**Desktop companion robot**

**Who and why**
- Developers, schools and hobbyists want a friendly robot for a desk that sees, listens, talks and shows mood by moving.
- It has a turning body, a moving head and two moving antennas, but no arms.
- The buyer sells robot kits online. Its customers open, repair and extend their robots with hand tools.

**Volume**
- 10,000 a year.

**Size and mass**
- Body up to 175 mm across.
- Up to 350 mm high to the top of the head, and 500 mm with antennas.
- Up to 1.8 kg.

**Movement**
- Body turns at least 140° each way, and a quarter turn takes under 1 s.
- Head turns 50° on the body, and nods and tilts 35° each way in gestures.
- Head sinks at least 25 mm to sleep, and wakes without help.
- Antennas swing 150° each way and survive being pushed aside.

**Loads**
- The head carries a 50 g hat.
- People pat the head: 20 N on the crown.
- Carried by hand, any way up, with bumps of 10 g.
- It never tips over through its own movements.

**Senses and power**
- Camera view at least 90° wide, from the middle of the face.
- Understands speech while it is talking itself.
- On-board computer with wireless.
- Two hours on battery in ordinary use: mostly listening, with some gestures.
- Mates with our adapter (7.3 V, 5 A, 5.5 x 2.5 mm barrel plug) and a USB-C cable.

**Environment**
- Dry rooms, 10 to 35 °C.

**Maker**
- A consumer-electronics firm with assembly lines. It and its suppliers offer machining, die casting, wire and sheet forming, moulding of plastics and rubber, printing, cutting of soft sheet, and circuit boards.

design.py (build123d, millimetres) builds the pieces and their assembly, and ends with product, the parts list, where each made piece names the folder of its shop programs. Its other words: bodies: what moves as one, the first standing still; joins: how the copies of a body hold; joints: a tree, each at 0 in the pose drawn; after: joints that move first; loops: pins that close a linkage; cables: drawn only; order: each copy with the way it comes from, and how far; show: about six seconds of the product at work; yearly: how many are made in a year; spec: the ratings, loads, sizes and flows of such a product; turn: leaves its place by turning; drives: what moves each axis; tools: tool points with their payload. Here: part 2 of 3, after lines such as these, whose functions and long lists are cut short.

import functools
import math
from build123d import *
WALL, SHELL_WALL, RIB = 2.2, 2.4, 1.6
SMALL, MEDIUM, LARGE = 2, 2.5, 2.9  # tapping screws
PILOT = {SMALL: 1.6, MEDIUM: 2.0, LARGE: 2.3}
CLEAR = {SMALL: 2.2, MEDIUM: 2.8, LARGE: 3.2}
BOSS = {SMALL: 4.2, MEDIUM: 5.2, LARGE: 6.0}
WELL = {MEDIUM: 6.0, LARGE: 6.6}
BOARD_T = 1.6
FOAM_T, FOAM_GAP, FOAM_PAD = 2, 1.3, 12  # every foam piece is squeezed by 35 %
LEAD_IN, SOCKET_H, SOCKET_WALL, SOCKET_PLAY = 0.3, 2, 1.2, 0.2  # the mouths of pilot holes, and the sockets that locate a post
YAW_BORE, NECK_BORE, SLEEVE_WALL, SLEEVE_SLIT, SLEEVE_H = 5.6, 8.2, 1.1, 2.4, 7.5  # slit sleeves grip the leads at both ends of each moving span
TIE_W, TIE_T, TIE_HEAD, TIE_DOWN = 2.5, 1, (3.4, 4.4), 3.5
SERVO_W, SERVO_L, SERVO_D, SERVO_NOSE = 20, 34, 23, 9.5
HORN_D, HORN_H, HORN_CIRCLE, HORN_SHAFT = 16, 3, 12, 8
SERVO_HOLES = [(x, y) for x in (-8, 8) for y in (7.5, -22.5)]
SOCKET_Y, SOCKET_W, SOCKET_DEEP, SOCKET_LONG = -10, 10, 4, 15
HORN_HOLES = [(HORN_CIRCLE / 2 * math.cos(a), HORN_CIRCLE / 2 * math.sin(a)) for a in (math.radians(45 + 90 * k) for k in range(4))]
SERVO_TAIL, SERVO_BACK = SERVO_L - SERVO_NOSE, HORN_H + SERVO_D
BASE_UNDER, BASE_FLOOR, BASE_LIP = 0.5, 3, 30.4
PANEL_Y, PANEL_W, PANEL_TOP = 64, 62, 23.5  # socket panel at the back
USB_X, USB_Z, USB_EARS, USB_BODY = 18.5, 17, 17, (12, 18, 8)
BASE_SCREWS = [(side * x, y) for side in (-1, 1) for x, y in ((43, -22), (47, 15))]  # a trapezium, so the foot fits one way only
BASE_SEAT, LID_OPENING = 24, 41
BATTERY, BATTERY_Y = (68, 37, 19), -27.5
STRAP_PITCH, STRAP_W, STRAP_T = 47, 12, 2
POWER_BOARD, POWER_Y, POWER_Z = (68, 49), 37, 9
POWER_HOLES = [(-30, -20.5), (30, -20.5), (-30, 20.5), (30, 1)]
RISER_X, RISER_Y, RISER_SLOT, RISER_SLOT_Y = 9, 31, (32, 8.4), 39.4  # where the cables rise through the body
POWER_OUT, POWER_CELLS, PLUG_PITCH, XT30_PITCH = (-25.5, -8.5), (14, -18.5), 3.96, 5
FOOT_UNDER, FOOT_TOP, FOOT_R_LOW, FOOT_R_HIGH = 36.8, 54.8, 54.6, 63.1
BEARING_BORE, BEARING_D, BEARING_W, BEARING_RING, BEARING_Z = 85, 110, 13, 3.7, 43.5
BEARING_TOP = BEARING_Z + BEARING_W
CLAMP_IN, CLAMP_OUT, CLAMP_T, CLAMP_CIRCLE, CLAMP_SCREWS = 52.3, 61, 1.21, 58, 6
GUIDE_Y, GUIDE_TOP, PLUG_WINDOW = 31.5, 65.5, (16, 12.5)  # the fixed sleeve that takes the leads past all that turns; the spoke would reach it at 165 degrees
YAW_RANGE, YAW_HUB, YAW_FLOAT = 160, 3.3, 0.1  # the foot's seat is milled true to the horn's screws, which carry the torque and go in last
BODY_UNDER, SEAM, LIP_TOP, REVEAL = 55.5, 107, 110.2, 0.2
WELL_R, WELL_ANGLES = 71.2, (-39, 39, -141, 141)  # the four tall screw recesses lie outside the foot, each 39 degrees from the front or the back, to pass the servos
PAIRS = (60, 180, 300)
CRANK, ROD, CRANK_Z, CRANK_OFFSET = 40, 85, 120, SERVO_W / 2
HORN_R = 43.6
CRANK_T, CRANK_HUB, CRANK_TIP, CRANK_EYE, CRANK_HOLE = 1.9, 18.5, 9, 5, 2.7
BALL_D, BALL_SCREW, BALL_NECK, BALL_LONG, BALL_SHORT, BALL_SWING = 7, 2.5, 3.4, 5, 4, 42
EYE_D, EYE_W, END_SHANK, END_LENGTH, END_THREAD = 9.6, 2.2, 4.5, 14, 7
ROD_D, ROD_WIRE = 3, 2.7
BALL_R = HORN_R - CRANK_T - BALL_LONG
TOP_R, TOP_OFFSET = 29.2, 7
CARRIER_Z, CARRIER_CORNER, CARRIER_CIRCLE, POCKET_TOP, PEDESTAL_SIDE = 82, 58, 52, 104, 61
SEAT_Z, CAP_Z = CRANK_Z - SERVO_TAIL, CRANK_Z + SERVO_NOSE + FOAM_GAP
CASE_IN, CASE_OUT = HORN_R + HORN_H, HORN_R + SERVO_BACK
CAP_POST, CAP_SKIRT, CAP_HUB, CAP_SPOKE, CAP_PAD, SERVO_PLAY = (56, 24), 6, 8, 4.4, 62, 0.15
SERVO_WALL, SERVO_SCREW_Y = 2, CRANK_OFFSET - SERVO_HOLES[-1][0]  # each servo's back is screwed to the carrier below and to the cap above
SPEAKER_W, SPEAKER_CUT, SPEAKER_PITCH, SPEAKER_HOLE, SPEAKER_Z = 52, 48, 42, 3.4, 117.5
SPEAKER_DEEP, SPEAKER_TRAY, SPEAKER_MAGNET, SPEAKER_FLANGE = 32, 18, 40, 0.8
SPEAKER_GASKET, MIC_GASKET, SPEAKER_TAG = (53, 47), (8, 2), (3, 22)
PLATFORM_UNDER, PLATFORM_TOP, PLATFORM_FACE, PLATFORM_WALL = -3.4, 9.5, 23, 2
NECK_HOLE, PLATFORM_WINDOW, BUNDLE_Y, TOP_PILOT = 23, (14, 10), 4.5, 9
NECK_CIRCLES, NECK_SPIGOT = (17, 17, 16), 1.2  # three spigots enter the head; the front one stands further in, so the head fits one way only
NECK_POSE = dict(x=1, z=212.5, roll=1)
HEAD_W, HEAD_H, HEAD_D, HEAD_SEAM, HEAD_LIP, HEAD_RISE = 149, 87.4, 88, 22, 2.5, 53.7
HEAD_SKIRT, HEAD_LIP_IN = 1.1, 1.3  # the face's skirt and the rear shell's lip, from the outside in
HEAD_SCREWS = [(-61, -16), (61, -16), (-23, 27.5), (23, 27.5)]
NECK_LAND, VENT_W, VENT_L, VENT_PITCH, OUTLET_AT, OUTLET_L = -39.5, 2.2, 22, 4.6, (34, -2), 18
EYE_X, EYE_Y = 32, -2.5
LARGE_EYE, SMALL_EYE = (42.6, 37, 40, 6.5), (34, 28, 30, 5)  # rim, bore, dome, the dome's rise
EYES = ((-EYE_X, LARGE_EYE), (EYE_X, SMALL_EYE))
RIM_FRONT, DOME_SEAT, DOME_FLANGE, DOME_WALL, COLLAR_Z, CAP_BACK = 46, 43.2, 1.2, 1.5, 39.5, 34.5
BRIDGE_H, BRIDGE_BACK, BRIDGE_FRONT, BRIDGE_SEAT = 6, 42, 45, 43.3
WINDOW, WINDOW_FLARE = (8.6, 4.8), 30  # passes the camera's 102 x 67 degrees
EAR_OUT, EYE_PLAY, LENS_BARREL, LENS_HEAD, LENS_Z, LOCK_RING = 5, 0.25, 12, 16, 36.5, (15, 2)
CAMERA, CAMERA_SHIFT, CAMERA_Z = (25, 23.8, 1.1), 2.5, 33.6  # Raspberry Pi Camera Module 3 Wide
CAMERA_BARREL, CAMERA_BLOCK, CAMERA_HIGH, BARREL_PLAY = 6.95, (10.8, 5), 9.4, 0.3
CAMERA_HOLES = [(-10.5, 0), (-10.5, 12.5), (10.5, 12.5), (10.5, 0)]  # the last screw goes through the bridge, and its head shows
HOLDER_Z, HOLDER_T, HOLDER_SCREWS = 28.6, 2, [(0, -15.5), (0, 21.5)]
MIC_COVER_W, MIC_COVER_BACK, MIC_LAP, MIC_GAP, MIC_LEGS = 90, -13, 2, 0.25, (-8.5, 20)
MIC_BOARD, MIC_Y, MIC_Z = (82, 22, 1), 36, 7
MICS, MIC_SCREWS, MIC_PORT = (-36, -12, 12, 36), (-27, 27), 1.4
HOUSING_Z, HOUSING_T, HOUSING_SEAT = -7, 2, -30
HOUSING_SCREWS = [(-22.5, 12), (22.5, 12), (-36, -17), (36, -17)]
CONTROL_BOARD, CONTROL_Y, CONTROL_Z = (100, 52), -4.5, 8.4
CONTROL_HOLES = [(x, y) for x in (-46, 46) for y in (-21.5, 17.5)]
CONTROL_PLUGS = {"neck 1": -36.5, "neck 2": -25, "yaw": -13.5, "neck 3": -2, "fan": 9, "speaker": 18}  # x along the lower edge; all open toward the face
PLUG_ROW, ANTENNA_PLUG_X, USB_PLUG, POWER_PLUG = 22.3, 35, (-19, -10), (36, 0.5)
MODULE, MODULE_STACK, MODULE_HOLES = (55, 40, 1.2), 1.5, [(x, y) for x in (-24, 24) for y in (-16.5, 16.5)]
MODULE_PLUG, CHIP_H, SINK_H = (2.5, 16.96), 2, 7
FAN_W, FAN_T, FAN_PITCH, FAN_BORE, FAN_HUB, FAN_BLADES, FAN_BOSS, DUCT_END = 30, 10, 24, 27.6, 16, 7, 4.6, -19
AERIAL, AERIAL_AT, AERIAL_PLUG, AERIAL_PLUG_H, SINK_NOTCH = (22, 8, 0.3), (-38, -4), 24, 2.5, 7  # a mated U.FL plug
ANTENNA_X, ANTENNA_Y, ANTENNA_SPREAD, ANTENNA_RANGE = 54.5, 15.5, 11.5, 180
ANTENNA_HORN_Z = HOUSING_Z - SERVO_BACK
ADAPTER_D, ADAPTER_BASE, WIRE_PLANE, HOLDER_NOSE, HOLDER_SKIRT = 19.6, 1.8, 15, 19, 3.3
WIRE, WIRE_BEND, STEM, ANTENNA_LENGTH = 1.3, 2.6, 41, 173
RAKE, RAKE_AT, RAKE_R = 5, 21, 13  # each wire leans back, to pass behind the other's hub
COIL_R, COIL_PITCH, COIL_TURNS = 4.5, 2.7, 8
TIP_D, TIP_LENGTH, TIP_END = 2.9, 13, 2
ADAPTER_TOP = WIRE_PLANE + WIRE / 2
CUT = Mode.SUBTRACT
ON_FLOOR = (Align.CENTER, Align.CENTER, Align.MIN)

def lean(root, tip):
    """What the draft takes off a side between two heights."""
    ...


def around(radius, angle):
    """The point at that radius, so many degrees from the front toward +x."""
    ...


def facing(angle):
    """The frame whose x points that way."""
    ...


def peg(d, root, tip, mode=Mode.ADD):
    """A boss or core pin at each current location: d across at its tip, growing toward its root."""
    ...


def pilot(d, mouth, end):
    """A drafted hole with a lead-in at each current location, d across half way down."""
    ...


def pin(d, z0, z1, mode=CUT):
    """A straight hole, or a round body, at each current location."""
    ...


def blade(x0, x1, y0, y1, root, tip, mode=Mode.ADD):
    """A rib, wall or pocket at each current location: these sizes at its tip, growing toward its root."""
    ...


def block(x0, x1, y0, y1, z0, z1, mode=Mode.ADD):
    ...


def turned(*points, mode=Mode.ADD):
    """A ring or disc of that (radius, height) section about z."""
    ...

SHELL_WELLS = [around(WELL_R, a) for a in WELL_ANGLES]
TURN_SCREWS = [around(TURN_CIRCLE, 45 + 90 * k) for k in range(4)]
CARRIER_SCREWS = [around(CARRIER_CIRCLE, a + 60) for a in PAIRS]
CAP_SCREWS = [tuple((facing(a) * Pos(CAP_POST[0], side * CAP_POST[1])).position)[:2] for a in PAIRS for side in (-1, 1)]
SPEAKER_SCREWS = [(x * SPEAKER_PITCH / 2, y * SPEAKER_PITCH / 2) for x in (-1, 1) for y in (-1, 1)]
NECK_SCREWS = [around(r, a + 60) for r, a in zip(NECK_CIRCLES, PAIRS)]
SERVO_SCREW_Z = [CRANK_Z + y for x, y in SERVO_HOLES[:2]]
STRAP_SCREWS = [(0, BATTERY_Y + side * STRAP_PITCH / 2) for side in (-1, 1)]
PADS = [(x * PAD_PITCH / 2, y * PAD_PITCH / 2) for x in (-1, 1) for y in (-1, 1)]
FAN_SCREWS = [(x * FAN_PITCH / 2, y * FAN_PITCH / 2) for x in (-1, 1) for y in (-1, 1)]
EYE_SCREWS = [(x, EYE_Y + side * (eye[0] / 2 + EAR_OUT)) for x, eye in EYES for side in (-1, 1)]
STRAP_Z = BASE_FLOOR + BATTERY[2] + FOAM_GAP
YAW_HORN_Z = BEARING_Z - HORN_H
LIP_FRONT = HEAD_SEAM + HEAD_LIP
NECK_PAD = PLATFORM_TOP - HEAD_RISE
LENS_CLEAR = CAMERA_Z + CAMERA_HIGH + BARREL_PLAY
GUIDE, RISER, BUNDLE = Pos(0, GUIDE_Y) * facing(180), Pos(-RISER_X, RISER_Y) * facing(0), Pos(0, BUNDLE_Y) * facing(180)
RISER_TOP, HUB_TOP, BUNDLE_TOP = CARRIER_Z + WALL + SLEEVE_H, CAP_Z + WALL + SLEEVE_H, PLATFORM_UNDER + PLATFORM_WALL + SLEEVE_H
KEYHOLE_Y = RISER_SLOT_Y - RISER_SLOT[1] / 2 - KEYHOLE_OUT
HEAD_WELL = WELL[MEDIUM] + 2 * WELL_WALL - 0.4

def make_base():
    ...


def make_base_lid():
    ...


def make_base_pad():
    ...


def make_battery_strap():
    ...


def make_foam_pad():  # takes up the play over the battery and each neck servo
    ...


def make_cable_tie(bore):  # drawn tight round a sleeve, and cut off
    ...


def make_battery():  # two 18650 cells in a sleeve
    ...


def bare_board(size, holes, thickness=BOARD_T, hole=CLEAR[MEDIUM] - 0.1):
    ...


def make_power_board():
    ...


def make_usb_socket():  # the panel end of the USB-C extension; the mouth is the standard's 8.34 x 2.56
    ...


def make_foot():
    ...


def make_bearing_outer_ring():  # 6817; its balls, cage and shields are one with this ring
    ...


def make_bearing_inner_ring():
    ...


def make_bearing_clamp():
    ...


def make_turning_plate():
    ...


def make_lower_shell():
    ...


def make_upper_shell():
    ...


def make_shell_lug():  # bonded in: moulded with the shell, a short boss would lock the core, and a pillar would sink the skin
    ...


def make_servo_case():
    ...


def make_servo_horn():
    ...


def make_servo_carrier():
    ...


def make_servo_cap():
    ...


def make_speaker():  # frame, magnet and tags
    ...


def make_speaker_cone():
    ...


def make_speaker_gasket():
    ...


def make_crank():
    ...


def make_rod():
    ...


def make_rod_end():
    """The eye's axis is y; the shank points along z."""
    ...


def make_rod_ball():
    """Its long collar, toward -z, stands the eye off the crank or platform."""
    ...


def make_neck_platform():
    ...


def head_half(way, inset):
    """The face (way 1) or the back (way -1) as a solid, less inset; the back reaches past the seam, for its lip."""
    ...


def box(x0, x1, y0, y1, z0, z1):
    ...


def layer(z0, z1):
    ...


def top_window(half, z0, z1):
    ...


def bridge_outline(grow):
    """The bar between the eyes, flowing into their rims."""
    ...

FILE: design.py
def make_face_shell():
    front, bridge = HEAD_D / 2, bridge_outline(EYE_PLAY)
    with BuildPart() as shell:
        for x, eye in EYES:  # seats for the eye frame
            with Locations((x, EYE_Y)):
                peg(eye[0] + 3.6, front, COLLAR_Z)
        with Locations(*HEAD_SCREWS):  # every boss is cored down to the wall
            peg(BOSS[MEDIUM] - 0.2, front, LIP_FRONT)
            pilot(PILOT[MEDIUM], LIP_FRONT, front)
        with Locations(*EYE_SCREWS):
            peg(BOSS[SMALL], front, CAP_BACK)
            pilot(PILOT[SMALL], CAP_BACK, front)
        with Locations(*[(x, EYE_Y + y) for x, y in HOLDER_SCREWS]):
            peg(BOSS[SMALL], front, HOLDER_Z + HOLDER_T)
            pilot(PILOT[SMALL], HOLDER_Z + HOLDER_T, front)
        add(head_half(1, SHELL_WALL / 2), mode=Mode.INTERSECT)
        add(head_half(1, 0) - head_half(1, SHELL_WALL))
        add(layer(0, HEAD_SEAM), mode=CUT)
        add(head_half(1, HEAD_SKIRT) & layer(0, LIP_FRONT + 0.2) - [Pos(x, y) * Solid.make_cylinder(4, front) for x, y in HEAD_SCREWS], mode=CUT)
        for x, eye in EYES:
            with Locations((x, EYE_Y)):
                peg(eye[0] + 2 * EYE_PLAY - 0.1, COLLAR_Z - 1, front + 1, CUT)
        extrude(Pos(0, EYE_Y, COLLAR_Z) * bridge, amount=front + 1 - COLLAR_Z, mode=CUT)
        with Locations((0, EYE_Y)):  # room for the camera's barrel
            pin(CAMERA_BARREL + 2 * BARREL_PLAY, COLLAR_Z, LENS_CLEAR)
    return shell.part


def neck_places():
    """The platform's three screws, in the head's frame, with z pointing up."""
    return [Location((x, 0, -y), (-90, 0, 0)) for x, y in NECK_SCREWS]


def make_rear_shell():
    back, lap, mid, duct = -HEAD_D / 2, MIC_COVER_W / 2 - MIC_LAP, SHELL_WALL / 2, FAN_W / 2 + 0.3
    with BuildPart() as shell:
        with Locations(*HEAD_SCREWS):
            peg(HEAD_WELL, back, LIP_FRONT)
        with Locations(*HOUSING_SCREWS):
            peg(BOSS[MEDIUM], back, HOUSING_SEAT)
        blade(-duct - 1.3, duct + 1.3, -duct - 1.3, duct + 1.3, back, DUCT_END)  # a duct, so that the fan draws outside air
        blade(-duct, duct, -duct, duct, DUCT_END, back, CUT)
        with Locations(*[(x, 0) for x, y in NECK_SCREWS]):  # lands for the neck screws' heads
            blade(-3.3, 3.3, -HEAD_H, NECK_LAND - lean(0, HEAD_SEAM - 1), back, HEAD_SEAM - 1)
        add(head_half(-1, mid + 0.4), mode=Mode.INTERSECT)
        add(head_half(-1, 0) - head_half(-1, SHELL_WALL))
        add(layer(LIP_FRONT, HEAD_D), mode=CUT)
        add(layer(HEAD_SEAM - REVEAL, HEAD_D) - head_half(1, HEAD_LIP_IN), mode=CUT)
        block(-lap, lap, MIC_Y, HEAD_H, MIC_COVER_BACK, HEAD_D, CUT)
        add(top_window(MIC_COVER_W / 2, MIC_COVER_BACK, HEAD_D) - head_half(-1, mid + 0.05), mode=CUT)
        add(box(-lap, lap, MIC_Y, HEAD_H, MIC_COVER_BACK - MIC_LAP, 0) & head_half(-1, mid - 0.05), mode=CUT)
        with Locations(*neck_places()):
            peg(BOSS[MEDIUM] + 2.6, NECK_PAD + 3, NECK_PAD)
            pilot(BOSS[MEDIUM] + SOCKET_PLAY, NECK_PAD, NECK_PAD + NECK_SPIGOT)
            pin(CLEAR[MEDIUM], NECK_PAD, NECK_LAND + 1)
        with Locations(Rot(-90, 0, 0)):
            peg(NECK_HOLE, NECK_PAD - 1, NECK_LAND + 1.5, CUT)
        with Locations(*HEAD_SCREWS):
            peg(WELL[MEDIUM] - 0.3, back - 1, LIP_FRONT - WALL, CUT)
            pin(CLEAR[MEDIUM], 0, LIP_FRONT)
        with Locations(*HOUSING_SCREWS):
            pilot(PILOT[MEDIUM], HOUSING_SEAT, HOUSING_SEAT - 9)
        with Locations((-ANTENNA_X, ANTENNA_Y), (ANTENNA_X, ANTENNA_Y)):
            peg(ADAPTER_D + 1.2, back - 1, HOUSING_SEAT + 2, CUT)
        with BuildSketch(Plane.XY.offset(back - 1)):  # the fan's inlet, and an outlet each side of it
            with GridLocations(VENT_PITCH, 0, 7, 1):
                SlotOverall(VENT_L, VENT_W, rotation=90)
            with Locations((-OUTLET_AT[0], OUTLET_AT[1]), OUTLET_AT):
                with GridLocations(VENT_PITCH, 0, 3, 1):
                    SlotOverall(OUTLET_L, VENT_W, rotation=90)
        extrude(amount=SHELL_WALL + 2, mode=CUT)
    return shell.part


def mic_places(xs):
    return [Location((x, 0, MIC_Z), (-90, 0, 0)) for x in xs]


def make_microphone_cover():  # laps over the rear shell at its ends and under both shells along its sides
    half, mid, gap = MIC_COVER_W / 2 - MIC_GAP, SHELL_WALL / 2, MIC_GAP
    with BuildPart() as cover:
        with Locations(*mic_places(MICS)):
            peg(BOSS[MEDIUM] + 0.4, HEAD_H / 2, MIC_Y + FOAM_GAP)
        with Locations(*mic_places(MIC_SCREWS)):
            peg(BOSS[SMALL], HEAD_H / 2, MIC_Y)
        for x, y in HEAD_SCREWS[2:]:  # a hand on the crown presses these legs onto the screw wells
            for z in MIC_LEGS:
                with Locations(Location((x, 0, z), (-90, 0, 0))):
                    blade(-0.6, 0.6, -1.3, 1.3, HEAD_H / 2, y + HEAD_WELL / 2 + lean(z, LIP_FRONT) + 0.1)
        add(head_half(-1, mid + 0.4), mode=Mode.INTERSECT)
        add((head_half(-1, 0) & top_window(half, MIC_COVER_BACK - MIC_LAP + gap, LIP_FRONT)) - head_half(-1, SHELL_WALL))
        add((top_window(HEAD_W, -HEAD_D, HEAD_D) - top_window(half - MIC_LAP, -HEAD_D, HEAD_D)) & head_half(-1, mid), mode=CUT)
        add(layer(-HEAD_D, MIC_COVER_BACK + gap) - head_half(-1, mid + 0.05), mode=CUT)
        add(layer(HEAD_SEAM - REVEAL, HEAD_D) - head_half(1, HEAD_LIP_IN), mode=CUT)
        add(layer(HEAD_SEAM - REVEAL, HEAD_D) - top_window(half - MIC_LAP, -HEAD_D, HEAD_D), mode=CUT)
        with Locations(*mic_places(MICS)):
            pilot(MIC_PORT, MIC_Y, HEAD_H / 2 + 1)
        with Locations(*mic_places(MIC_SCREWS)):
            pilot(PILOT[SMALL], MIC_Y, MIC_Y + 5.6)
    return cover.part


def make_microphone_board():
    with BuildPart() as board:
        add(bare_board(MIC_BOARD[:2], [(x, 0) for x in MIC_SCREWS], MIC_BOARD[2], CLEAR[SMALL]))
        with Locations(*[(x, 0) for x in MICS]):
            pin(0.5, 0, MIC_BOARD[2])
    return board.part


def make_microphone_gasket():
    with BuildPart() as gasket:
        pin(MIC_GASKET[0], 0, FOAM_T, Mode.ADD)
        pin(MIC_GASKET[1], 0, FOAM_T)
    return gasket.part


def make_eye_frame():
    flange, bridge = COLLAR_Z - 1.5, bridge_outline(0)
    with BuildPart() as frame:
        for x, (rim, bore, dome, rise) in EYES:
            r, b, seat = rim / 2, bore / 2, dome / 2 + 0.15
            with Locations((x, 0)):
                turned((r + 1.6, flange), (r + 1.6, COLLAR_Z), (r, COLLAR_Z), (r - 0.1, RIM_FRONT - 0.5), (r - 0.6, RIM_FRONT), (b + 0.6, RIM_FRONT),
                       (b, RIM_FRONT - 0.8), (b, DOME_SEAT), (seat, DOME_SEAT), (seat + 0.08, flange))
        block(-EYE_X, EYE_X, -6, 6, flange, COLLAR_Z, CUT)  # the flanges stop short of the bridge
        extrude(Pos(0, 0, BRIDGE_BACK) * bridge, amount=BRIDGE_FRONT - BRIDGE_BACK)
        pin(CAMERA_BARREL + 2 * BARREL_PLAY, BRIDGE_BACK, LENS_CLEAR)
        with BuildSketch(Plane.XY.offset(BRIDGE_FRONT)):  # the camera's window
            RectangleRounded(*WINDOW, 1.2)
        extrude(amount=LENS_CLEAR - BRIDGE_FRONT, taper=WINDOW_FLARE, mode=CUT)
        with Locations(CAMERA_HOLES[-1]):  # the screw beside it ties the camera to the bridge
            peg(BOSS[SMALL] + 0.2, BRIDGE_BACK, CAMERA_Z + CAMERA[2])
            pin(BOSS[SMALL] - 0.2, BRIDGE_SEAT, BRIDGE_FRONT)
            pin(CLEAR[SMALL], CAMERA_Z, BRIDGE_SEAT)
    return frame.part


def eye_dome(rim, bore, dome, rise):
    """A spherical shell on a flange, whose front is z = 0."""
    chord = bore / 2 - 0.15
    radius = (chord ** 2 + rise ** 2) / (2 * rise)
    with BuildPart() as part:
        with Locations((0, 0, rise - radius)):
            Sphere(radius)
        pin(dome, 0, rise + 1, Mode.INTERSECT)
        pin(dome, -DOME_FLANGE, 0, Mode.ADD)
        with Locations((0, 0, rise - radius)):
            Sphere(radius - DOME_WALL, mode=CUT)
    return part.part


def make_large_dome():
    return eye_dome(*LARGE_EYE)


def make_small_dome():
    return eye_dome(*SMALL_EYE)


def eye_cap(rim, bore, dome, rise):
    out, front = dome - 1.6, DOME_SEAT - DOME_FLANGE
    with BuildPart() as cap:
        with BuildSketch(Plane.XY.offset(CAP_BACK - RIB)):
            Circle(out / 2 + 0.2)
            SlotCenterToCenter(rim + 2 * EAR_OUT, BOSS[SMALL] + 2, rotation=90)
            with GridLocations(0, rim + 2 * EAR_OUT, 1, 2):
                Circle(CLEAR[SMALL] / 2, mode=CUT)
        extrude(amount=RIB)
        turned((out / 2 - RIB - 0.2, CAP_BACK), (out / 2 + 0.05, CAP_BACK), (out / 2 - 0.1, front), (out / 2 - RIB - 0.05, front))
        peg(LENS_BARREL + 2 * RIB, CAP_BACK, LENS_Z)
        pilot(LENS_BARREL + 0.25, LENS_Z, CAP_BACK - RIB)
    return cap.part


def make_large_eye_cap():
    return eye_cap(*LARGE_EYE)


def make_small_eye_cap():
    return eye_cap(*SMALL_EYE)


def make_eye_lens():
    with BuildPart() as lens:
        with BuildSketch(Plane.XZ):
            with BuildLine():
                Polyline((0, 7), (0, -6), (LENS_BARREL / 2 - 0.4, -6), (LENS_BARREL / 2, -5.6), (LENS_BARREL / 2, 0), (LENS_HEAD / 2, 0), (LENS_HEAD / 2, 5.5),
                         (LENS_HEAD / 2 - 1, 5.5), (LENS_HEAD / 2 - 1.5, 5))
                TangentArc((0, 7), (LENS_HEAD / 2 - 1.5, 5), tangent=(1, 0))
            make_face()
        revolve(axis=Axis.Z)
    return lens.part


def make_lens_ring():  # M12 x 0.5
    with BuildPart() as ring:
        Cylinder(LOCK_RING[0] / 2, LOCK_RING[1], align=ON_FLOOR)
        pin(LENS_BARREL, 0, LOCK_RING[1])
    return ring.part


def make_camera():
    """The origin is on the optical axis, at the back of the board."""
    with BuildPart() as camera:
        with BuildSketch():
            with Locations((0, CAMERA_SHIFT)):
                RectangleRounded(*CAMERA[:2], 2)
            with Locations(*CAMERA_HOLES):
                Circle(CLEAR[SMALL] / 2, mode=CUT)
        extrude(amount=CAMERA[2])
        Box(CAMERA_BLOCK[0], *CAMERA_BLOCK, align=ON_FLOOR)
        pin(CAMERA_BARREL, 0, CAMERA_HIGH, Mode.ADD)
        block(-10, 10, -9, -3.6, -2.5, 0)  # flat cable socket
    return camera.part


def make_camera_holder():
    top = HOLDER_Z + HOLDER_T
    with BuildPart() as holder:
        with BuildSketch(Plane.XY.offset(HOLDER_Z)):
            with Locations((0, CAMERA_SHIFT - 1.5)):
                RectangleRounded(CAMERA[0] + 1, CAMERA[1] + 5, 2)
            with Locations((0, (HOLDER_SCREWS[0][1] + HOLDER_SCREWS[1][1]) / 2)):
                SlotCenterToCenter(HOLDER_SCREWS[1][1] - HOLDER_SCREWS[0][1], 8, rotation=90)
            with Locations(*HOLDER_SCREWS):  # wide, so that the lens is set in its window
                Circle(CLEAR[SMALL] / 2 + 0.2, mode=CUT)
            with Locations((0, -10)):
                SlotOverall(19, 3, mode=CUT)
        extrude(amount=HOLDER_T)
        with Locations(*CAMERA_HOLES):
            peg(BOSS[SMALL] - 0.1, top, CAMERA_Z)
            pilot(PILOT[SMALL], CAMERA_Z, HOLDER_Z)
    return holder.part


def antenna_servo_place(side):
    """The horn looks backward, and the case's tail toward the middle of the head."""
    return Pos(side * ANTENNA_X, ANTENNA_Y, ANTENNA_HORN_Z) * Rot(0, 0, -90 * side) * Rot(0, 180, 0)


def antenna_servo_screws():
    return [tuple((antenna_servo_place(side) * Pos(*hole)).position)[:2] for side in (-1, 1) for hole in SERVO_HOLES]


def make_antenna_servo_housing():  # it also carries the fan and the control board
    front, inner, half = HOUSING_Z + HOUSING_T, ANTENNA_X - SERVO_TAIL, SERVO_W / 2 + 0.2
    with BuildPart() as housing:
        with BuildSketch(Plane.XY.offset(HOUSING_Z)):
            with Locations((0, ANTENNA_Y)):
                RectangleRounded(2 * (ANTENNA_X + SERVO_NOSE + 1), SERVO_W + 4, 2.5)
            with Locations((0, -7)):
                RectangleRounded(CONTROL_BOARD[0] + 2, 38, 4)
            with Locations((0, ANTENNA_Y + half + 2)):  # room for the upper screw wells
                RectangleRounded(56.8, 13, 5, mode=CUT)
            with Locations(*antenna_servo_screws()):
                Circle(CLEAR[SMALL] / 2, mode=CUT)
            with Locations(*[(side * (ANTENNA_X + SOCKET_Y), ANTENNA_Y + half) for side in (-1, 1)]):
                RectangleRounded(SOCKET_W + 1, 2 * SOCKET_DEEP + 1, 1, mode=CUT)
        extrude(amount=HOUSING_T)
        for side in (-1, 1):
            with Locations(Pos(0, ANTENNA_Y) * Rot(0, 0, 90 - 90 * side)):
                blade(inner - RIB - 0.2, inner + 7, -half - RIB, half + RIB, HOUSING_Z, HOUSING_Z - 6)
                blade(inner - 0.2, inner + 9, -half, half, HOUSING_Z - 6, HOUSING_Z, CUT)
        with Locations(*HOUSING_SCREWS):
            peg(WELL[MEDIUM] + 2 * RIB - 0.4, HOUSING_Z, HOUSING_SEAT)
            peg(WELL[MEDIUM] - 0.3, front, HOUSING_SEAT + WALL, CUT)
            pin(CLEAR[MEDIUM], HOUSING_SEAT, front)
        with Locations(*CONTROL_HOLES):
            peg(BOSS[MEDIUM], front, CONTROL_Z)
            peg(CLEAR[MEDIUM] - 0.2, HOUSING_Z, CONTROL_Z - 8, CUT)
            pilot(PILOT[MEDIUM], CONTROL_Z, CONTROL_Z - 8)
        with Locations(*FAN_SCREWS):
            peg(BOSS[MEDIUM], HOUSING_Z, HOUSING_Z - FAN_BOSS)
            pilot(PILOT[MEDIUM], HOUSING_Z - FAN_BOSS, front)
        peg(FAN_W + 0.6, HOUSING_Z, HOUSING_Z - FAN_BOSS)  # the fan's duct
        peg(FAN_BORE - 0.1, HOUSING_Z - FAN_BOSS, front, CUT)
    return housing.part


def make_control_board():
    return bare_board(CONTROL_BOARD, [(x, y - CONTROL_Y) for x, y in CONTROL_HOLES + MODULE_HOLES])


def make_computer_module():  # Compute Module 4, 55 x 40 with holes at 48 x 33, on its four spacers
    top = MODULE_STACK + MODULE[2]
    with BuildPart() as module:
        with BuildSketch(Plane.XY.offset(MODULE_STACK)):
            RectangleRounded(*MODULE[:2], 3.5)
        extrude(amount=MODULE[2])
        with Locations(*MODULE_HOLES):
            pin(5, 0, MODULE_STACK, Mode.ADD)
            pin(2.7, 0, top)
        with Locations((-MODULE_PLUG[0], -MODULE_PLUG[1]), (-MODULE_PLUG[0], MODULE_PLUG[1])):  # its two plugs, in their sockets
            block(-11.3, 11.3, -1.4, 1.4, 0, MODULE_STACK)
        block(-6, 9, -7.5, 7.5, top, top + CHIP_H)
        block(11, 21, -7.5, 7.5, top, top + 1)
        block(-24, -11, -6, 6, top, top + 1.5)
        with Locations((AERIAL_PLUG, AERIAL_AT[1])):
            pin(3, top, top + AERIAL_PLUG_H, Mode.ADD)
    return module.part


def make_heat_sink():
    with BuildPart() as sink:
        with BuildSketch(Plane.XY.offset(CHIP_H)):
            RectangleRounded(*MODULE[:2], 3.5)
        extrude(amount=1.5)
        with GridLocations(0, 3, 1, 9):
            block(-MODULE[0] / 2, MODULE[0] / 2, -0.5, 0.5, CHIP_H, CHIP_H + SINK_H)
        with Locations(*MODULE_HOLES):
            pin(5, 0, CHIP_H + 4, Mode.ADD)
            pin(2.5, 0, CHIP_H + 4)
        block(AERIAL_PLUG - SINK_NOTCH / 2, MODULE[0], AERIAL_AT[1] - SINK_NOTCH / 2, AERIAL_AT[1] + SINK_NOTCH / 2, 0, CHIP_H + SINK_H, CUT)  # over the aerial's plug
    return sink.part


def make_fan_frame():  # the air flows toward -z
    with BuildPart() as frame:
        with BuildSketch():
            RectangleRounded(FAN_W, FAN_W, 2.5)
            Circle(FAN_BORE / 2, mode=CUT)
            with Locations(*FAN_SCREWS):
                Circle(1.6, mode=CUT)
        extrude(amount=FAN_T)
        pin(FAN_HUB, 0, 1.8, Mode.ADD)
        pin(3, 0, FAN_T - 3, Mode.ADD)
        with PolarLocations(0, 3, -90):
            block(0, FAN_BORE / 2 + 0.5, -1.5, 1.5, 0, 1.8)
    return frame.part


def make_fan_rotor():
    with BuildPart() as rotor:
        with PolarLocations(FAN_HUB / 2 + 2, FAN_BLADES):
            with Locations((0, 0, FAN_T / 2 + 0.9)):
                Box(7, 8, 0.6, rotation=(40, 0, 0))
        pin(FAN_BORE - 1, 0, FAN_T, Mode.INTERSECT)
        pin(FAN_HUB, 1.9, FAN_T - 0.5, Mode.ADD)
        pin(3.06, 0, FAN_T - 2.9)
    return rotor.part


def make_aerial():
    with BuildPart() as aerial:
        Box(*AERIAL, align=ON_FLOOR)
    return aerial.part


# ---------------------------------------------------------------- antennas: the horn's axis is z, and the wire points along y

def make_antenna_adapter():
    bed, rim = ADAPTER_TOP - WIRE, ADAPTER_TOP - 0.3  # the wire stands proud of the rim, so the holder clamps it
    with BuildPart() as adapter:
        peg(ADAPTER_D - 2 * lean(0, rim), 0, rim)
        peg(HORN_D + 0.2, rim, ADAPTER_BASE, CUT)
        peg(2 * WIRE_BEND + WIRE, ADAPTER_BASE, bed)
        block(-WIRE / 2 - 0.1, WIRE / 2 + 0.1, HORN_D / 2 - 1, ADAPTER_D, bed, ADAPTER_TOP, CUT)
        peg(CLEAR[MEDIUM], 0, bed - 8, CUT)
        pilot(PILOT[MEDIUM], bed, bed - 8)
        with Locations(*HORN_HOLES):
            pin(CLEAR[SMALL], 0, ADAPTER_BASE)
    return adapter.part


def make_antenna_holder():
    low = ADAPTER_TOP - HOLDER_SKIRT
    with BuildPart() as holder:
        peg(ADAPTER_D + 2.6, low, ADAPTER_TOP + 2)
        blade(-2.3, 2.3, 0, HOLDER_NOSE, low, ADAPTER_TOP + 1.6)
        peg(ADAPTER_D + 0.05, low, ADAPTER_TOP, CUT)
        block(-WIRE / 2 - 0.1, WIRE / 2 + 0.1, 0, HOLDER_NOSE + 1, low, ADAPTER_TOP, CUT)
        pin(CLEAR[MEDIUM], low, ADAPTER_TOP + 2)
    return holder.part


EYE_BEND, NECK_BEND, LEAD_BEND = 270, 60, 135  # the eye round the screw, its neck, and the lead into the coil
COIL_LOW, COIL_HIGH = STEM + WIRE_BEND, STEM + WIRE_BEND + COIL_TURNS * COIL_PITCH
COIL_BEHIND = WIRE_BEND * (math.sqrt(2) + 1) - COIL_R  # the coil's axis lies this far behind the stem
RAKED = Pos(0, RAKE_AT, RAKE_R) * Rot(RAKE, 0, 0) * Pos(0, -RAKE_AT, -RAKE_R)


def coil_lead(y, side):
    """Between the stem's bend and the back of the coil."""
    out = Vector(side, 0, 1).normalized()
    return Vector(0, y, 0) + out * WIRE_BEND, out, Vector(side * WIRE_BEND, y, WIRE_BEND * math.sqrt(2)), Vector(0, y, COIL_BEHIND + COIL_R)


def make_antenna():
    rise = Vector(2 * math.pi * COIL_R, COIL_PITCH, 0).normalized()
    with BuildLine() as whip:
        Line((0, RAKE_AT), (0, STEM))
        start, out, middle, back = coil_lead(COIL_LOW, -1)
        TangentArc((0, STEM, 0), start, tangent=(0, 1, 0))
        Spline(start, middle, back, tangents=(out, rise))
        for turn in range(COIL_TURNS):
            add(Plane((0, COIL_LOW + turn * COIL_PITCH, COIL_BEHIND), (0, 0, 1), (0, 1, 0)) * Edge.make_helix(COIL_PITCH, COIL_PITCH, COIL_R))
        end, out, middle, back = coil_lead(COIL_HIGH, 1)
        Spline(back, middle, end, tangents=(rise, -out))
        TangentArc(end, (0, COIL_HIGH + WIRE_BEND, 0), tangent=-out)
        Line((0, COIL_HIGH + WIRE_BEND), (0, ANTENNA_LENGTH))
    with BuildPart() as antenna:
        with BuildLine() as wire:
            eye = JernArc(around(WIRE_BEND, -120), (-0.5, -math.sqrt(0.75)), WIRE_BEND, EYE_BEND)
            neck = JernArc(eye @ 1, eye % 1, WIRE_BEND, -NECK_BEND)
            Line(neck @ 1, (0, RAKE_AT))
            TangentArc((0, RAKE_AT, 0), (RAKED * Pos(0, RAKE_AT)).position, tangent=(0, 1, 0))
            add([RAKED * edge for edge in whip.edges()])
        with BuildSketch(Plane(eye @ 0, z_dir=eye % 0)):
            Circle(WIRE / 2)
        sweep(path=wire.wire(), is_frenet=True)
    return antenna.part


def make_antenna_tip():  # stretched over the wire's cut end
    with BuildPart() as tip:
        pin(TIP_D, TIP_END - TIP_LENGTH, TIP_END, Mode.ADD)
        fillet(tip.edges().sort_by(Axis.Z)[-1], 1.1)
        pin(WIRE - 0.2, TIP_END - TIP_LENGTH, 0)
    return tip.part


def make_screw(d, length, head=None, pointed=True):
    """A cross-head pan screw; a pointed one cuts its own thread."""
    wide, high = head or (1.9 * d, 0.83 * d)
    tip = (0.1 * d, 0.8 * d) if pointed else (0.38 * d, 0.12 * d)
    with BuildPart() as screw:
        turned((0, -length), (tip[0], -length), (d / 2, tip[1] - length), (d / 2, 0), (wide / 2, 0), (wide / 2, 0.45 * high), (wide / 3, high), (0, high))
        with PolarLocations(0, 2, angular_range=180):
            block(-wide / 4, wide / 4, -d / 10, d / 10, high / 2, high, CUT)
    return screw.part


def make_lock_nut():  # M2.5 with a nylon insert
    with BuildPart() as nut:
        with BuildSketch():
            RegularPolygon(2.5, 6, major_radius=False)
        extrude(amount=2)
        turned((0, 2), (2.35, 2), (2, 2.75), (0, 2.75))
        pin(BALL_SCREW, 0, 2.75)
    return nut.part


# ---------------------------------------------------------------- the neck's geometry

LEGS = [(a, side) for a in PAIRS for side in (-1, 1)]
UPSIDE_DOWN = Rot(0, 180, 0)


def platform_place(x=0, y=0, z=NECK_POSE["z"], roll=0, pitch=0, yaw=0):
    return Pos(x, y, z) * Rot(0, 0, yaw) * Rot(pitch, 0, 0) * Rot(0, -roll, 0)


PLATFORM = platform_place(**NECK_POSE)
HEAD = PLATFORM * Pos(0, 0, HEAD_RISE) * Rot(90, 0, 0)


def top_ball(leg, platform=PLATFORM):
    return platform * facing(leg[0]) * Pos(TOP_R, leg[1] * TOP_OFFSET) * Rot(0, 90, 0)


def crank_angle(leg, platform=PLATFORM):
    """Degrees above level at which the rod reaches its ball on the platform, elbow outward."""
    ball = (facing(leg[0]).inverse() * top_ball(leg, platform)).position
    out, up = leg[1] * ball.Y - CRANK_OFFSET, ball.Z - CRANK_Z
    span, reach = math.hypot(out, up), math.sqrt(ROD ** 2 - (ball.X - BALL_R) ** 2)
    return math.degrees(math.atan2(up, out) - math.acos((CRANK ** 2 + span ** 2 - reach ** 2) / (2 * CRANK * span)))


def neck_servo(leg):
    return facing(leg[0]) * Plane((HORN_R, leg[1] * CRANK_OFFSET, CRANK_Z), (0, -1, 0), (-1, 0, 0)).location


def crank_place(leg):
    return neck_servo(leg) * Rot(0, 0, 90 + leg[1] * (90 - crank_angle(leg)))


def low_ball(leg):
    return crank_place(leg) * Pos(CRANK, 0, CRANK_T + BALL_LONG)


def axis_of(place, way=(0, 0, 1)):
    return (place * Pos(*way)).position - place.position


def rod_place(leg):
    """From the lower ball along z to the upper one, with both eyes as square to their balls as can be."""
    along = (top_ball(leg).position - low_ball(leg).position).normalized()
    return Plane(low_ball(leg).position, axis_of(low_ball(leg)).cross(along), along).location


def antenna_place(side):
    return HEAD * Pos(side * ANTENNA_X, ANTENNA_Y, ANTENNA_HORN_Z) * Rot(0, 0, -side * ANTENNA_SPREAD) * UPSIDE_DOWN


def places(points, z, base=Location(), turn=Location()):
    return [base * Pos(x, y, z) * turn for x, y in points]


SIDES = (-1, 1)
YAW_SERVO = Pos(0, 0, YAW_HORN_Z) * UPSIDE_DOWN
USB_SOCKET = Pos(USB_X, PANEL_Y - WALL - lean(USB_Z, PANEL_TOP + WALL), USB_Z)
MODULE_PLACE = HEAD * Pos(0, 0, CONTROL_Z) * UPSIDE_DOWN
FAN = HEAD * Pos(0, 0, HOUSING_Z - FAN_BOSS) * UPSIDE_DOWN
MIC_PLACE = HEAD * Pos(0, MIC_Y, MIC_Z) * Rot(90, 0, 0)
CAMERA_PLACE = HEAD * Pos(0, EYE_Y, CAMERA_Z)

if __name__ == "__main__":
    case, horn, crank, rod, rod_end, rod_ball = make_servo_case(), make_servo_horn(), make_crank(), make_rod(), make_rod_end(), make_rod_ball()
    adapter, holder, antenna, tip = make_antenna_adapter(), make_antenna_holder(), make_antenna(), make_antenna_tip()

    pad, foam_pad, lens, lens_ring, mic_gasket = make_base_pad(), make_foam_pad(), make_eye_lens(), make_lens_ring(), make_microphone_gasket()
    short_screw, small_screw, case_screw, medium_screw = make_screw(SMALL, 4.5), make_screw(SMALL, 6), make_screw(SMALL, 8), make_screw(MEDIUM, 8)
    longer_screw, longest_screw, large_screw = make_screw(MEDIUM, 10), make_screw(MEDIUM, 16), make_screw(LARGE, 9.5)
    lug, turning_screw, yaw_tie, neck_tie = make_shell_lug(), make_screw(LARGE, 13), make_cable_tie(YAW_BORE), make_cable_tie(NECK_BORE)
    ball_screw, sink_screw, lock_nut = make_screw(BALL_SCREW, 14, (5, 2.1), False), make_screw(2.5, 8, (5, 2.1), False), make_lock_nut()
    assembly = Compound(children=[
        Location() * make_base(),  # Base-1
        Location() * make_base_lid(),  # Base lid-1
        *[p * pad for p in places(PADS, 0)],  # Base pad
        Pos(0, BATTERY_Y, BASE_FLOOR) * make_battery(),  # Battery-1
        Pos(0, BATTERY_Y, STRAP_Z) * make_battery_strap(),  # Battery strap-1
        Pos(0, BATTERY_Y, STRAP_Z - FOAM_T) * foam_pad,  # Battery pad-1
        *[p * medium_screw for p in places(STRAP_SCREWS, STRAP_Z + STRAP_T)],  # Strap screw
        Pos(0, POWER_Y, POWER_Z) * make_power_board(),  # Power board-1
        *[p * medium_screw for p in places(POWER_HOLES, POWER_Z + BOARD_T, Pos(0, POWER_Y))],  # Power board screw
        USB_SOCKET * make_usb_socket(),  # USB socket-1
        *[USB_SOCKET * Pos(side * USB_EARS / 2, WALL, 0) * Rot(-90, 0, 0) * case_screw for side in SIDES],  # USB screw
        *[p * large_screw for p in places(BASE_SCREWS, BASE_SEAT, turn=UPSIDE_DOWN)],  # Base screw
        Location() * make_foot(),  # Foot-1
        Pos(0, 0, BEARING_Z) * make_bearing_outer_ring(),  # Bearing outer ring-1
        Pos(0, 0, BEARING_Z) * make_bearing_inner_ring(),  # Bearing inner ring-1
        Pos(0, 0, BEARING_TOP) * make_bearing_clamp(),  # Bearing clamp-1
        *[Pos(0, 0, BEARING_TOP + CLAMP_T) * p * small_screw for p in PolarLocations(CLAMP_CIRCLE, CLAMP_SCREWS)],  # Clamp screw
        Location() * make_turning_plate(),  # Turning plate-1
        YAW_SERVO * case,  # Yaw servo case-1
        YAW_SERVO * horn,  # Yaw servo horn-1
        *[p * case_screw for p in places(SERVO_HOLES, WALL - HORN_H, YAW_SERVO)],  # Yaw case screw
        *[p * small_screw for p in places(HORN_HOLES, YAW_HUB, YAW_SERVO)],  # Yaw horn screw
        *[p * turning_screw for p in places(TURN_SCREWS, BEARING_TOP + WALL)],  # Turning screw
        *[Pos(0, 0, top - TIE_DOWN) * p * Rot(0, 0, -90) * yaw_tie for p, top in ((GUIDE, GUIDE_TOP), (RISER, RISER_TOP))],  # Yaw tie
        Location() * make_lower_shell(),  # Lower shell-1
        Location() * make_upper_shell(),  # Upper shell-1
        *[facing(a) * lug for a in WELL_ANGLES],  # Shell lug
        *[p * longer_screw for p in places(SHELL_WELLS, LIP_TOP - WALL, turn=UPSIDE_DOWN)],  # Shell screw
        Location() * make_servo_carrier(),  # Servo carrier-1
        *[p * large_screw for p in places(CARRIER_SCREWS, CARRIER_Z + WALL)],  # Carrier screw
        Pos(0, 0, SPEAKER_Z - FOAM_T) * make_speaker_gasket(),  # Speaker gasket-1
        Pos(0, 0, SPEAKER_Z) * make_speaker(),  # Speaker frame-1
        Pos(0, 0, SPEAKER_Z) * make_speaker_cone(),  # Speaker cone-1
        *[p * large_screw for p in places(SPEAKER_SCREWS, SPEAKER_Z + SPEAKER_FLANGE)],  # Speaker screw
        Location() * make_servo_cap(),  # Servo cap-1
        *[facing(a) * Pos(CAP_PAD, side * CRANK_OFFSET, CAP_Z - FOAM_T) * foam_pad for a, side in LEGS],  # Servo pad
        *[p * medium_screw for p in places(CAP_SCREWS, CAP_Z + WALL)],  # Cap screw
        *[neck_servo(leg) * case for leg in LEGS],  # Neck servo case
        *[facing(a) * Pos(CASE_OUT + SERVO_WALL, side * SERVO_SCREW_Y, z) * Rot(0, 90, 0) * case_screw for z in SERVO_SCREW_Z for a, side in LEGS],  # Neck servo screw
        *[crank_place(leg) * horn for leg in LEGS],  # Neck servo horn
        *[crank_place(leg) * crank for leg in LEGS],  # Crank
        *[p * short_screw for leg in LEGS for p in places(HORN_HOLES, CRANK_T, crank_place(leg))],  # Crank screw
        *[low_ball(leg) * rod_ball for leg in LEGS],  # Lower ball
        *[low_ball(leg) * Pos(0, 0, BALL_SHORT) * ball_screw for leg in LEGS],  # Lower ball screw
        *[crank_place(leg) * Pos(CRANK, 0) * UPSIDE_DOWN * lock_nut for leg in LEGS],  # Lower ball nut
        *[rod_place(leg) * rod_end for leg in LEGS],  # Lower rod end
        *[rod_place(leg) * Pos(0, 0, END_LENGTH - END_THREAD) * rod for leg in LEGS],  # Rod
        *[rod_place(leg) * Pos(0, 0, ROD) * UPSIDE_DOWN * rod_end for leg in LEGS],  # Upper rod end
        *[top_ball(leg) * rod_ball for leg in LEGS],  # Upper ball
        *[top_ball(leg) * Pos(0, 0, BALL_SHORT) * longest_screw for leg in LEGS],  # Upper ball screw
        PLATFORM * make_neck_platform(),  # Neck platform-1
        *[p * Pos(0, 0, top - TIE_DOWN) * neck_tie for p, top in ((facing(120), HUB_TOP), (PLATFORM * BUNDLE * Rot(0, 0, -90), BUNDLE_TOP))],  # Neck tie
        HEAD * make_rear_shell(),  # Rear shell-1
        *[HEAD * p * Pos(0, 0, NECK_LAND + lean(p.position.Z, HEAD_SEAM - 1) - lean(0, HEAD_SEAM - 1)) * longer_screw for p in neck_places()],  # Neck screw
        HEAD * make_antenna_servo_housing(),  # Antenna servo housing-1
        *[p * medium_screw for p in places(HOUSING_SCREWS, HOUSING_SEAT + WALL, HEAD)],  # Housing screw
        *[HEAD * antenna_servo_place(side) * case for side in SIDES],  # Antenna servo case
        *[antenna_place(side) * horn for side in SIDES],  # Antenna servo horn
        *[p * small_screw for p in places(antenna_servo_screws(), HOUSING_Z + HOUSING_T, HEAD)],  # Antenna case screw
        FAN * make_fan_frame(),  # Fan frame-1
        FAN * make_fan_rotor(),  # Fan rotor-1
        *[p * longest_screw for p in places(FAN_SCREWS, FAN_T, FAN)],  # Fan screw
        HEAD * Pos(*AERIAL_AT, HOUSING_Z + HOUSING_T) * make_aerial(),  # Radio aerial-1
        HEAD * Pos(0, CONTROL_Y, CONTROL_Z) * make_control_board(),  # Control board-1
        *[p * medium_screw for p in places(CONTROL_HOLES, CONTROL_Z + BOARD_T, HEAD)],  # Control board screw
        MODULE_PLACE * make_computer_module(),  # Computer module-1
        MODULE_PLACE * Pos(0, 0, MODULE_STACK + MODULE[2]) * make_heat_sink(),  # Heat sink-1
        *[p * sink_screw for p in places(MODULE_HOLES, CONTROL_Z + BOARD_T, HEAD)],  # Module screw
        HEAD * make_microphone_cover(),  # Microphone cover-1
        *[p * mic_gasket for p in places([(x, 0) for x in MICS], -FOAM_T, MIC_PLACE)],  # Microphone gasket
        MIC_PLACE * make_microphone_board(),  # Microphone board-1
        *[p * small_screw for p in places([(x, 0) for x in MIC_SCREWS], MIC_BOARD[2], MIC_PLACE)],  # Microphone screw
        HEAD * make_face_shell(),  # Face shell-1
        *[p * medium_screw for p in places(HEAD_SCREWS, LIP_FRONT - WALL, HEAD, UPSIDE_DOWN)],  # Head screw
        HEAD * Pos(0, EYE_Y) * make_eye_frame(),  # Eye frame-1
        HEAD * Pos(-EYE_X, EYE_Y, DOME_SEAT) * make_large_dome(),  # Large dome-1
        HEAD * Pos(EYE_X, EYE_Y, DOME_SEAT) * make_small_dome(),  # Small dome-1
        HEAD * Pos(-EYE_X, EYE_Y) * make_large_eye_cap(),  # Large eye cap-1
        HEAD * Pos(EYE_X, EYE_Y) * make_small_eye_cap(),  # Small eye cap-1
        *[HEAD * Pos(x, EYE_Y, LENS_Z) * lens for x, eye in EYES],  # Eye lens
        *[HEAD * Pos(x, EYE_Y, CAP_BACK - RIB - LOCK_RING[1]) * lens_ring for x, eye in EYES],  # Lens ring
        *[p * small_screw for p in places(EYE_SCREWS, CAP_BACK - RIB, HEAD, UPSIDE_DOWN)],  # Eye screw
        CAMERA_PLACE * make_camera(),  # Camera-1
        *[p * small_screw for p in places(CAMERA_HOLES[:-1], CAMERA[2], CAMERA_PLACE)],  # Camera screw
        HEAD * Pos(0, EYE_Y) * Pos(*CAMERA_HOLES[-1], BRIDGE_SEAT) * make_screw(SMALL, 14),  # Bridge screw-1
        HEAD * Pos(0, EYE_Y) * make_camera_holder(),  # Camera holder-1
        *[p * small_screw for p in places(HOLDER_SCREWS, HOLDER_Z, HEAD * Pos(0, EYE_Y), UPSIDE_DOWN)],  # Camera holder screw
        *[antenna_place(side) * adapter for side in SIDES],  # Antenna adapter
        *[p * short_screw for side in SIDES for p in places(HORN_HOLES, ADAPTER_BASE, antenna_place(side))],  # Adapter screw
        *[antenna_place(side) * Pos(0, 0, WIRE_PLANE) * antenna for side in SIDES],  # Antenna
        *[antenna_place(side) * Pos(0, 0, WIRE_PLANE) * RAKED * Pos(0, ANTENNA_LENGTH) * Rot(-90, 0, 0) * tip for side in SIDES],  # Antenna tip
        *[antenna_place(side) * holder for side in SIDES],  # Antenna holder
        *[antenna_place(side) * Pos(0, 0, ADAPTER_TOP + 2) * longer_screw for side in SIDES],  # Antenna screw
    ])


# ---------------------------------------------------------------- product

def xyz(point):
    return [round(v, 3) for v in (point.position if isinstance(point, Location) else Vector(point))]


def copies(name, count, first=1):
    return [f"{name}-{first + k}" for k in range(count)]


def one(*names):
    return [f"{name}-1" for name in names]


def made(folder, material, finish, **more):
    return {"folder": folder, "material": material, "finish": finish, **more}


def unit(name, material, finish, grams, **more):
    return {"bought": name, "material": material, "finish": finish, "grams": grams, **more}


def thread(male, d, pitch, start, end):
    return {"male": male, "d": d, "pitch": pitch, "from": list(start), "to": list(end)}


def put(names, way=None, travel=40):
    step = {"put": [names] if isinstance(names, str) else names}
    return step if way is None else {**step, "from": xyz(way), "travel": travel}


UP, DOWN, FRONT, BACK = Vector(0, 0, 1), Vector(0, 0, -1), Vector(0, -1, 0), Vector(0, 1, 0)
HEAD_UP = axis_of(PLATFORM)
WHITE, BLACK, SMOKED = "#f2f2f4 plastic", "#1f1f22 plastic", "#0b0b0e plastic"
YAW_UNIT = "bus servo XC330-M288, 5 V, 288:1 plastic spur gears, 12-bit magnetic encoder, 0.9 N m"
NECK_UNIT = "bus servo XL330-M288, 5 V, 288:1 spur gears, 12-bit magnetic encoder, 0.52 N m"
ANTENNA_UNIT = "bus servo XL330-M077, 5 V, 77:1 spur gears, 12-bit magnetic encoder, 0.21 N m"
BEARING_UNIT = "thin section ball bearing 6817-2Z, 85 x 110 x 13"
END_UNIT = "ball link rod end M3, ball 7, bore 2.5, high angle: 42 degrees of swing"
SPEAKER_UNIT = "round loudspeaker 52 with four ears, 32 deep, 4 ohm, 5 W"
FAN_UNIT = "axial fan 30 x 30 x 10, 5 V 0.7 W"
TIE_UNIT = "cable tie 2.5 x 100"
END_THREADS = [thread(False, ROD_D, 0.5, (0, 0, END_LENGTH), (0, 0, END_LENGTH - END_THREAD - 0.3))]
FASTENERS = {
    "TAPPING 2x4.5": ("Crank screw", "Adapter screw"),  # a horn takes 3 mm of screw at most
    "TAPPING 2x8": ("USB screw", "Yaw case screw", "Neck servo screw"),
    "TAPPING 2x14": ("Bridge screw",),
    "TAPPING 2x6": ("Clamp screw", "Yaw horn screw", "Antenna case screw", "Microphone screw", "Eye screw", "Camera screw", "Camera holder screw"),
    "TAPPING 2.5x8": ("Strap screw", "Power board screw", "Cap screw", "Housing screw", "Control board screw", "Head screw"),
    "TAPPING 2.5x10": ("Shell screw", "Neck screw", "Antenna screw"),
    "TAPPING 2.5x16": ("Upper ball screw", "Fan screw"),
    "TAPPING 2.9x9.5": ("Base screw", "Carrier screw", "Speaker screw"),
    "TAPPING 2.9x13": ("Turning screw",),
    "ISO7045 M2.5x14": ("Lower ball screw",),
    "ISO10511 M2.5": ("Lower ball nut",),
    "ISO7045 M2.5x8": ("Module screw",),
}


def leg_steps(k, leg):
    """A servo with its crank and rod, built aside."""
    inward, along = axis_of(neck_servo(leg)), axis_of(rod_place(leg))
    return [
        {"group": f"rod {k}", "steps": [put(f"Rod-{k}"), put([f"Lower rod end-{k}", f"Lower ball-{k}"], -along, 12), put([f"Upper rod end-{k}", f"Upper ball-{k}"], along, 12)]},
        {"group": f"leg {k}", "steps": [put([f"Neck servo case-{k}", f"Neck servo horn-{k}"]), put(f"Crank-{k}", inward, 10), put(copies("Crank screw", 4, 4 * k - 3), inward, 10),
                                        put(f"@rod {k}", inward, 15), put(f"Lower ball screw-{k}", inward, 18), put(f"Lower ball nut-{k}", -inward, 8)]},
    ]


def servo_screw_steps(first):
    return [put(f"Neck servo screw-{k}", axis_of(facing(a), (1, 0, 0)), 12) for k, (a, side) in enumerate(LEGS, first)]


def tied(name):
    return {"put": [name], "in_place": "tied"}


def antenna_steps(k):
    return [put(f"Antenna adapter-{k}", BACK, 20), put(copies("Adapter screw", 4, 4 * k - 3), BACK, 25),
            {"group": f"antenna {k}", "steps": [put(f"Antenna-{k}"), put(f"Antenna tip-{k}", axis_of(antenna_place(SIDES[k - 1]) * RAKED, (0, 1, 0)), 15)]},
            put(f"@antenna {k}", BACK, 15), put(f"Antenna holder-{k}", BACK, 15), put(f"Antenna screw-{k}", BACK, 15)]


def head_to(**pose):
    """The six cranks' moves for a pose of the platform."""
    return {f"neck {k}": round(crank_angle(leg, platform_place(**pose)) - crank_angle(leg), 1) for k, leg in enumerate(LEGS, 1)}


def antennas_to(right, left):
    return {"right antenna": right, "left antenna": left}


BOWED, ASLEEP = dict(y=4, z=224, pitch=20), dict(y=22, z=182, pitch=14)


def bends(d, body, *corners, place=Location()):
    """A cable's way along straight lines, each corner rounded to a little over three diameters."""
    points = [(place * Pos(*corner)).position for corner in corners]
    ways = [(b - a).normalized() for a, b in zip(points, points[1:])]
    through = [(points[0], ways[0])]
    for corner, a, b in zip(points[1:], ways, ways[1:]):
        back = max(3.3 * d, 1) * math.tan(math.radians(a.get_angle(b)) / 2)
        through += [(corner - a * back, a), (corner + b * back, b)]
    return [[body, xyz(p), xyz(way)] for p, way in through + [(points[-1], ways[-1])]]


def strand(way, radius, angle):
    """One lead of a bundle, which starts upright with the lead at that radius and angle and doesn't twist."""
    through, off, last = [], Vector(*around(radius, angle)), UP
    for body, point, heading in way:
        heading = Vector(heading).normalized()
        if last.get_angle(heading) > 0.1:
            off = off.rotate(Axis((0, 0, 0), last.cross(heading)), last.get_angle(heading))
        through.append([body, xyz(Vector(point) + off), xyz(heading)])
        last = heading
    return through


def yaw_loop():
    """Up the foot's sleeve, once round over the yaw servo like a clock spring, and up the carrier's sleeve."""
    high, low = GUIDE_TOP + BUNDLE_BEND, CARRIER_Z - BUNDLE_BEND
    ring = [(*around(LOOP_R, 135 - 45 * k), high + (low - high) * k / 6) for k in range(7)]
    way = bends(BUNDLE_BEND / 3.3, "body", (0, GUIDE_Y, FOOT_UNDER), (0, GUIDE_Y, high), *ring, (-RISER_X, RISER_Y, low), (-RISER_X, RISER_Y, RISER_TOP))
    return [["base" if k < len(way) / 2 else "body", *step[1:]] for k, step in enumerate(way)]


def neck_loop():
    """Up the cap's sleeve, in a loose coil between the rods that takes the head's stroke, and up the platform's sleeve."""
    low, high = Vector(0, 0, HUB_TOP), (PLATFORM * Pos(0, BUNDLE_Y, PLATFORM_UNDER)).position

    def at(s):
        swell = math.sin(math.pi * s)
        return low + (high - low) * (s + COIL_EASE * math.sin(2 * math.pi * s)) + Vector(*around(NECK_COIL_R * swell ** 2 / (COIL_FLAT + (1 - COIL_FLAT) * swell ** 2), COIL_START + NECK_COIL * s))
    coil = [["body" if k < 12 else "head", xyz(at(k / 24)), xyz((at(k / 24 + 0.001) - at(k / 24 - 0.001)).normalized())] for k in range(1, 24)]
    return [["body", xyz(low), xyz(UP)], *coil, *bends(0, "head", (0, BUNDLE_Y, PLATFORM_UNDER), (0, BUNDLE_Y, BUNDLE_TOP), place=PLATFORM)]


def riser():
    """Up behind the speaker, and over it to the cap's sleeve."""
    return bends(BUNDLE_BEND / 3.3, "body", (-RISER_X, RISER_Y, SPEAKER_Z - 9), (-RISER_X, RISER_Y, OVER_SPEAKER), (0, 0, OVER_SPEAKER), (0, 0, HUB_TOP))[:-1]


def in_head(d, through, *corners):
    """On from the platform's sleeve, under the control board's edge, and by these corners."""
    start = (HEAD.inverse() * Pos(*through[-1][1])).position
    return through + bends(d, "head", start, (start.X, UNDER_BOARD, start.Z), *corners, place=HEAD)[1:]


def to_plug(plug, pole=0):
    """The corners that lead into an upright socket of the control board's lower row."""
    x, y = CONTROL_PLUGS[plug] + pole, CONTROL_Y - PLUG_ROW
    return (x, UNDER_BOARD, OVER_PLUGS), (x, y, OVER_PLUGS), (x, y, PLUG_Z)


def from_base(d, radius, angle, *corners):
    """By these corners to the foot's sleeve, and with the bundle to the head."""
    bundle = strand(yaw_loop() + riser() + neck_loop(), radius, angle)
    x, y, z = bundle[0][1]
    return bends(d, "base", *corners, (x, y, corners[-1][2]), (x, y, z))[:-1] + bundle


def from_keyhole(x, angle, *corners):
    """By these corners under the carrier, up through its keyhole, and with the bundle to the head."""
    bundle = strand(riser() + neck_loop(), THIN_RING, angle)
    return bends(FLAT, "body", *corners, (x, KEYHOLE_Y, corners[-1][2]), (x, KEYHOLE_Y, RISER_TOP)) + bundle


def power_wire(pole):
    """From the power board's socket, with slack to take the base off, to the control board's."""
    y, x, turn = POWER_Y + POWER_OUT[1] - pole * XT30_PITCH / 2, POWER_PLUG[0] - pole * XT30_PITCH / 2, POWER_OUT[0] - 32
    low = from_base(POWER_LEAD, 1.63, 225 + 45 * pole, (POWER_OUT[0] - 4, y, POWER_TOP + 1.6), (turn, y, POWER_TOP + 1.6), (turn, y, 29))
    return in_head(POWER_LEAD, low, (x, UNDER_BOARD, PLUG_Z), (x, POWER_PLUG[1] - 4, PLUG_Z))


def neck_lead(plug, pair, side):
    """From a pair's outer socket over the cap, along its spoke, and up through its sleeve to the control board."""
    y, over, under, (u, v) = side * (SERVO_W + 9), CAP_Z + 7, CAP_Z - 4.5, around(THIN_RING, 50)
    low = bends(FLAT, "body", (SOCKET_R, side * (SERVO_W - 3), SOCKET_Z), (SOCKET_R, y, SOCKET_Z), (SOCKET_R, y, over), (SOCKET_R, -4, over), (35, -4, over),
                (26, -4, under), (u, v, under), (u, v, CAP_Z), place=facing(pair))
    return lead(FLAT, in_head(FLAT, low[:-1] + strand(neck_loop(), THIN_RING, pair - 40), *to_plug(plug)))


def lead(d, through, finish="black rubber"):
    return {"d": d, "finish": finish, "through": through}


POWER_LEAD, USB_LEAD, CELL_LEAD, FLAT, FILM, COAX = 2.3, 3, 1.8, 1.3, 0.3, 1.1
RED, DARK = "red rubber", "black rubber"
POLES = ((-1, RED), (1, DARK))
BUNDLE_BEND, THIN_RING, LOOP_R, OVER_SPEAKER = 10.5, (NECK_BORE - FLAT) / 2, 33, SPEAKER_Z + 6.5
NECK_COIL, NECK_COIL_R, COIL_START, COIL_FLAT, COIL_EASE = 540, 16, 90, 0.4, 0.12
SOCKET_R, SOCKET_Z = CASE_OUT - 8.5, CRANK_Z + SOCKET_Y
PLUG_Z, FILM_Z, POWER_TOP = CONTROL_Z + BOARD_T + 2.5, CONTROL_Z + BOARD_T + 1, POWER_Z + BOARD_T + 1
UNDER_BOARD, OVER_PLUGS, CELL_Y, COAX_Z = -35.5, 23, POWER_Y + POWER_CELLS[1], CONTROL_Z - MODULE_STACK - MODULE[2] - AERIAL_PLUG_H + COAX
COAX_LOOP = [(-32, AERIAL_AT[1], COAX_Z), (-32, 13, COAX_Z), (-54, 13, 0), (-54, -16, 0), (AERIAL_AT[0], -16, 0), (*AERIAL_AT, 0)]
RIBBON_FOLDS = [(y, HOLDER_Z - 2.6 - 2.5 * k) for k, ends in enumerate(((EYE_Y - 10.2, 15), (15, -20), (-20, 15), (15, -14))) for y in ends]
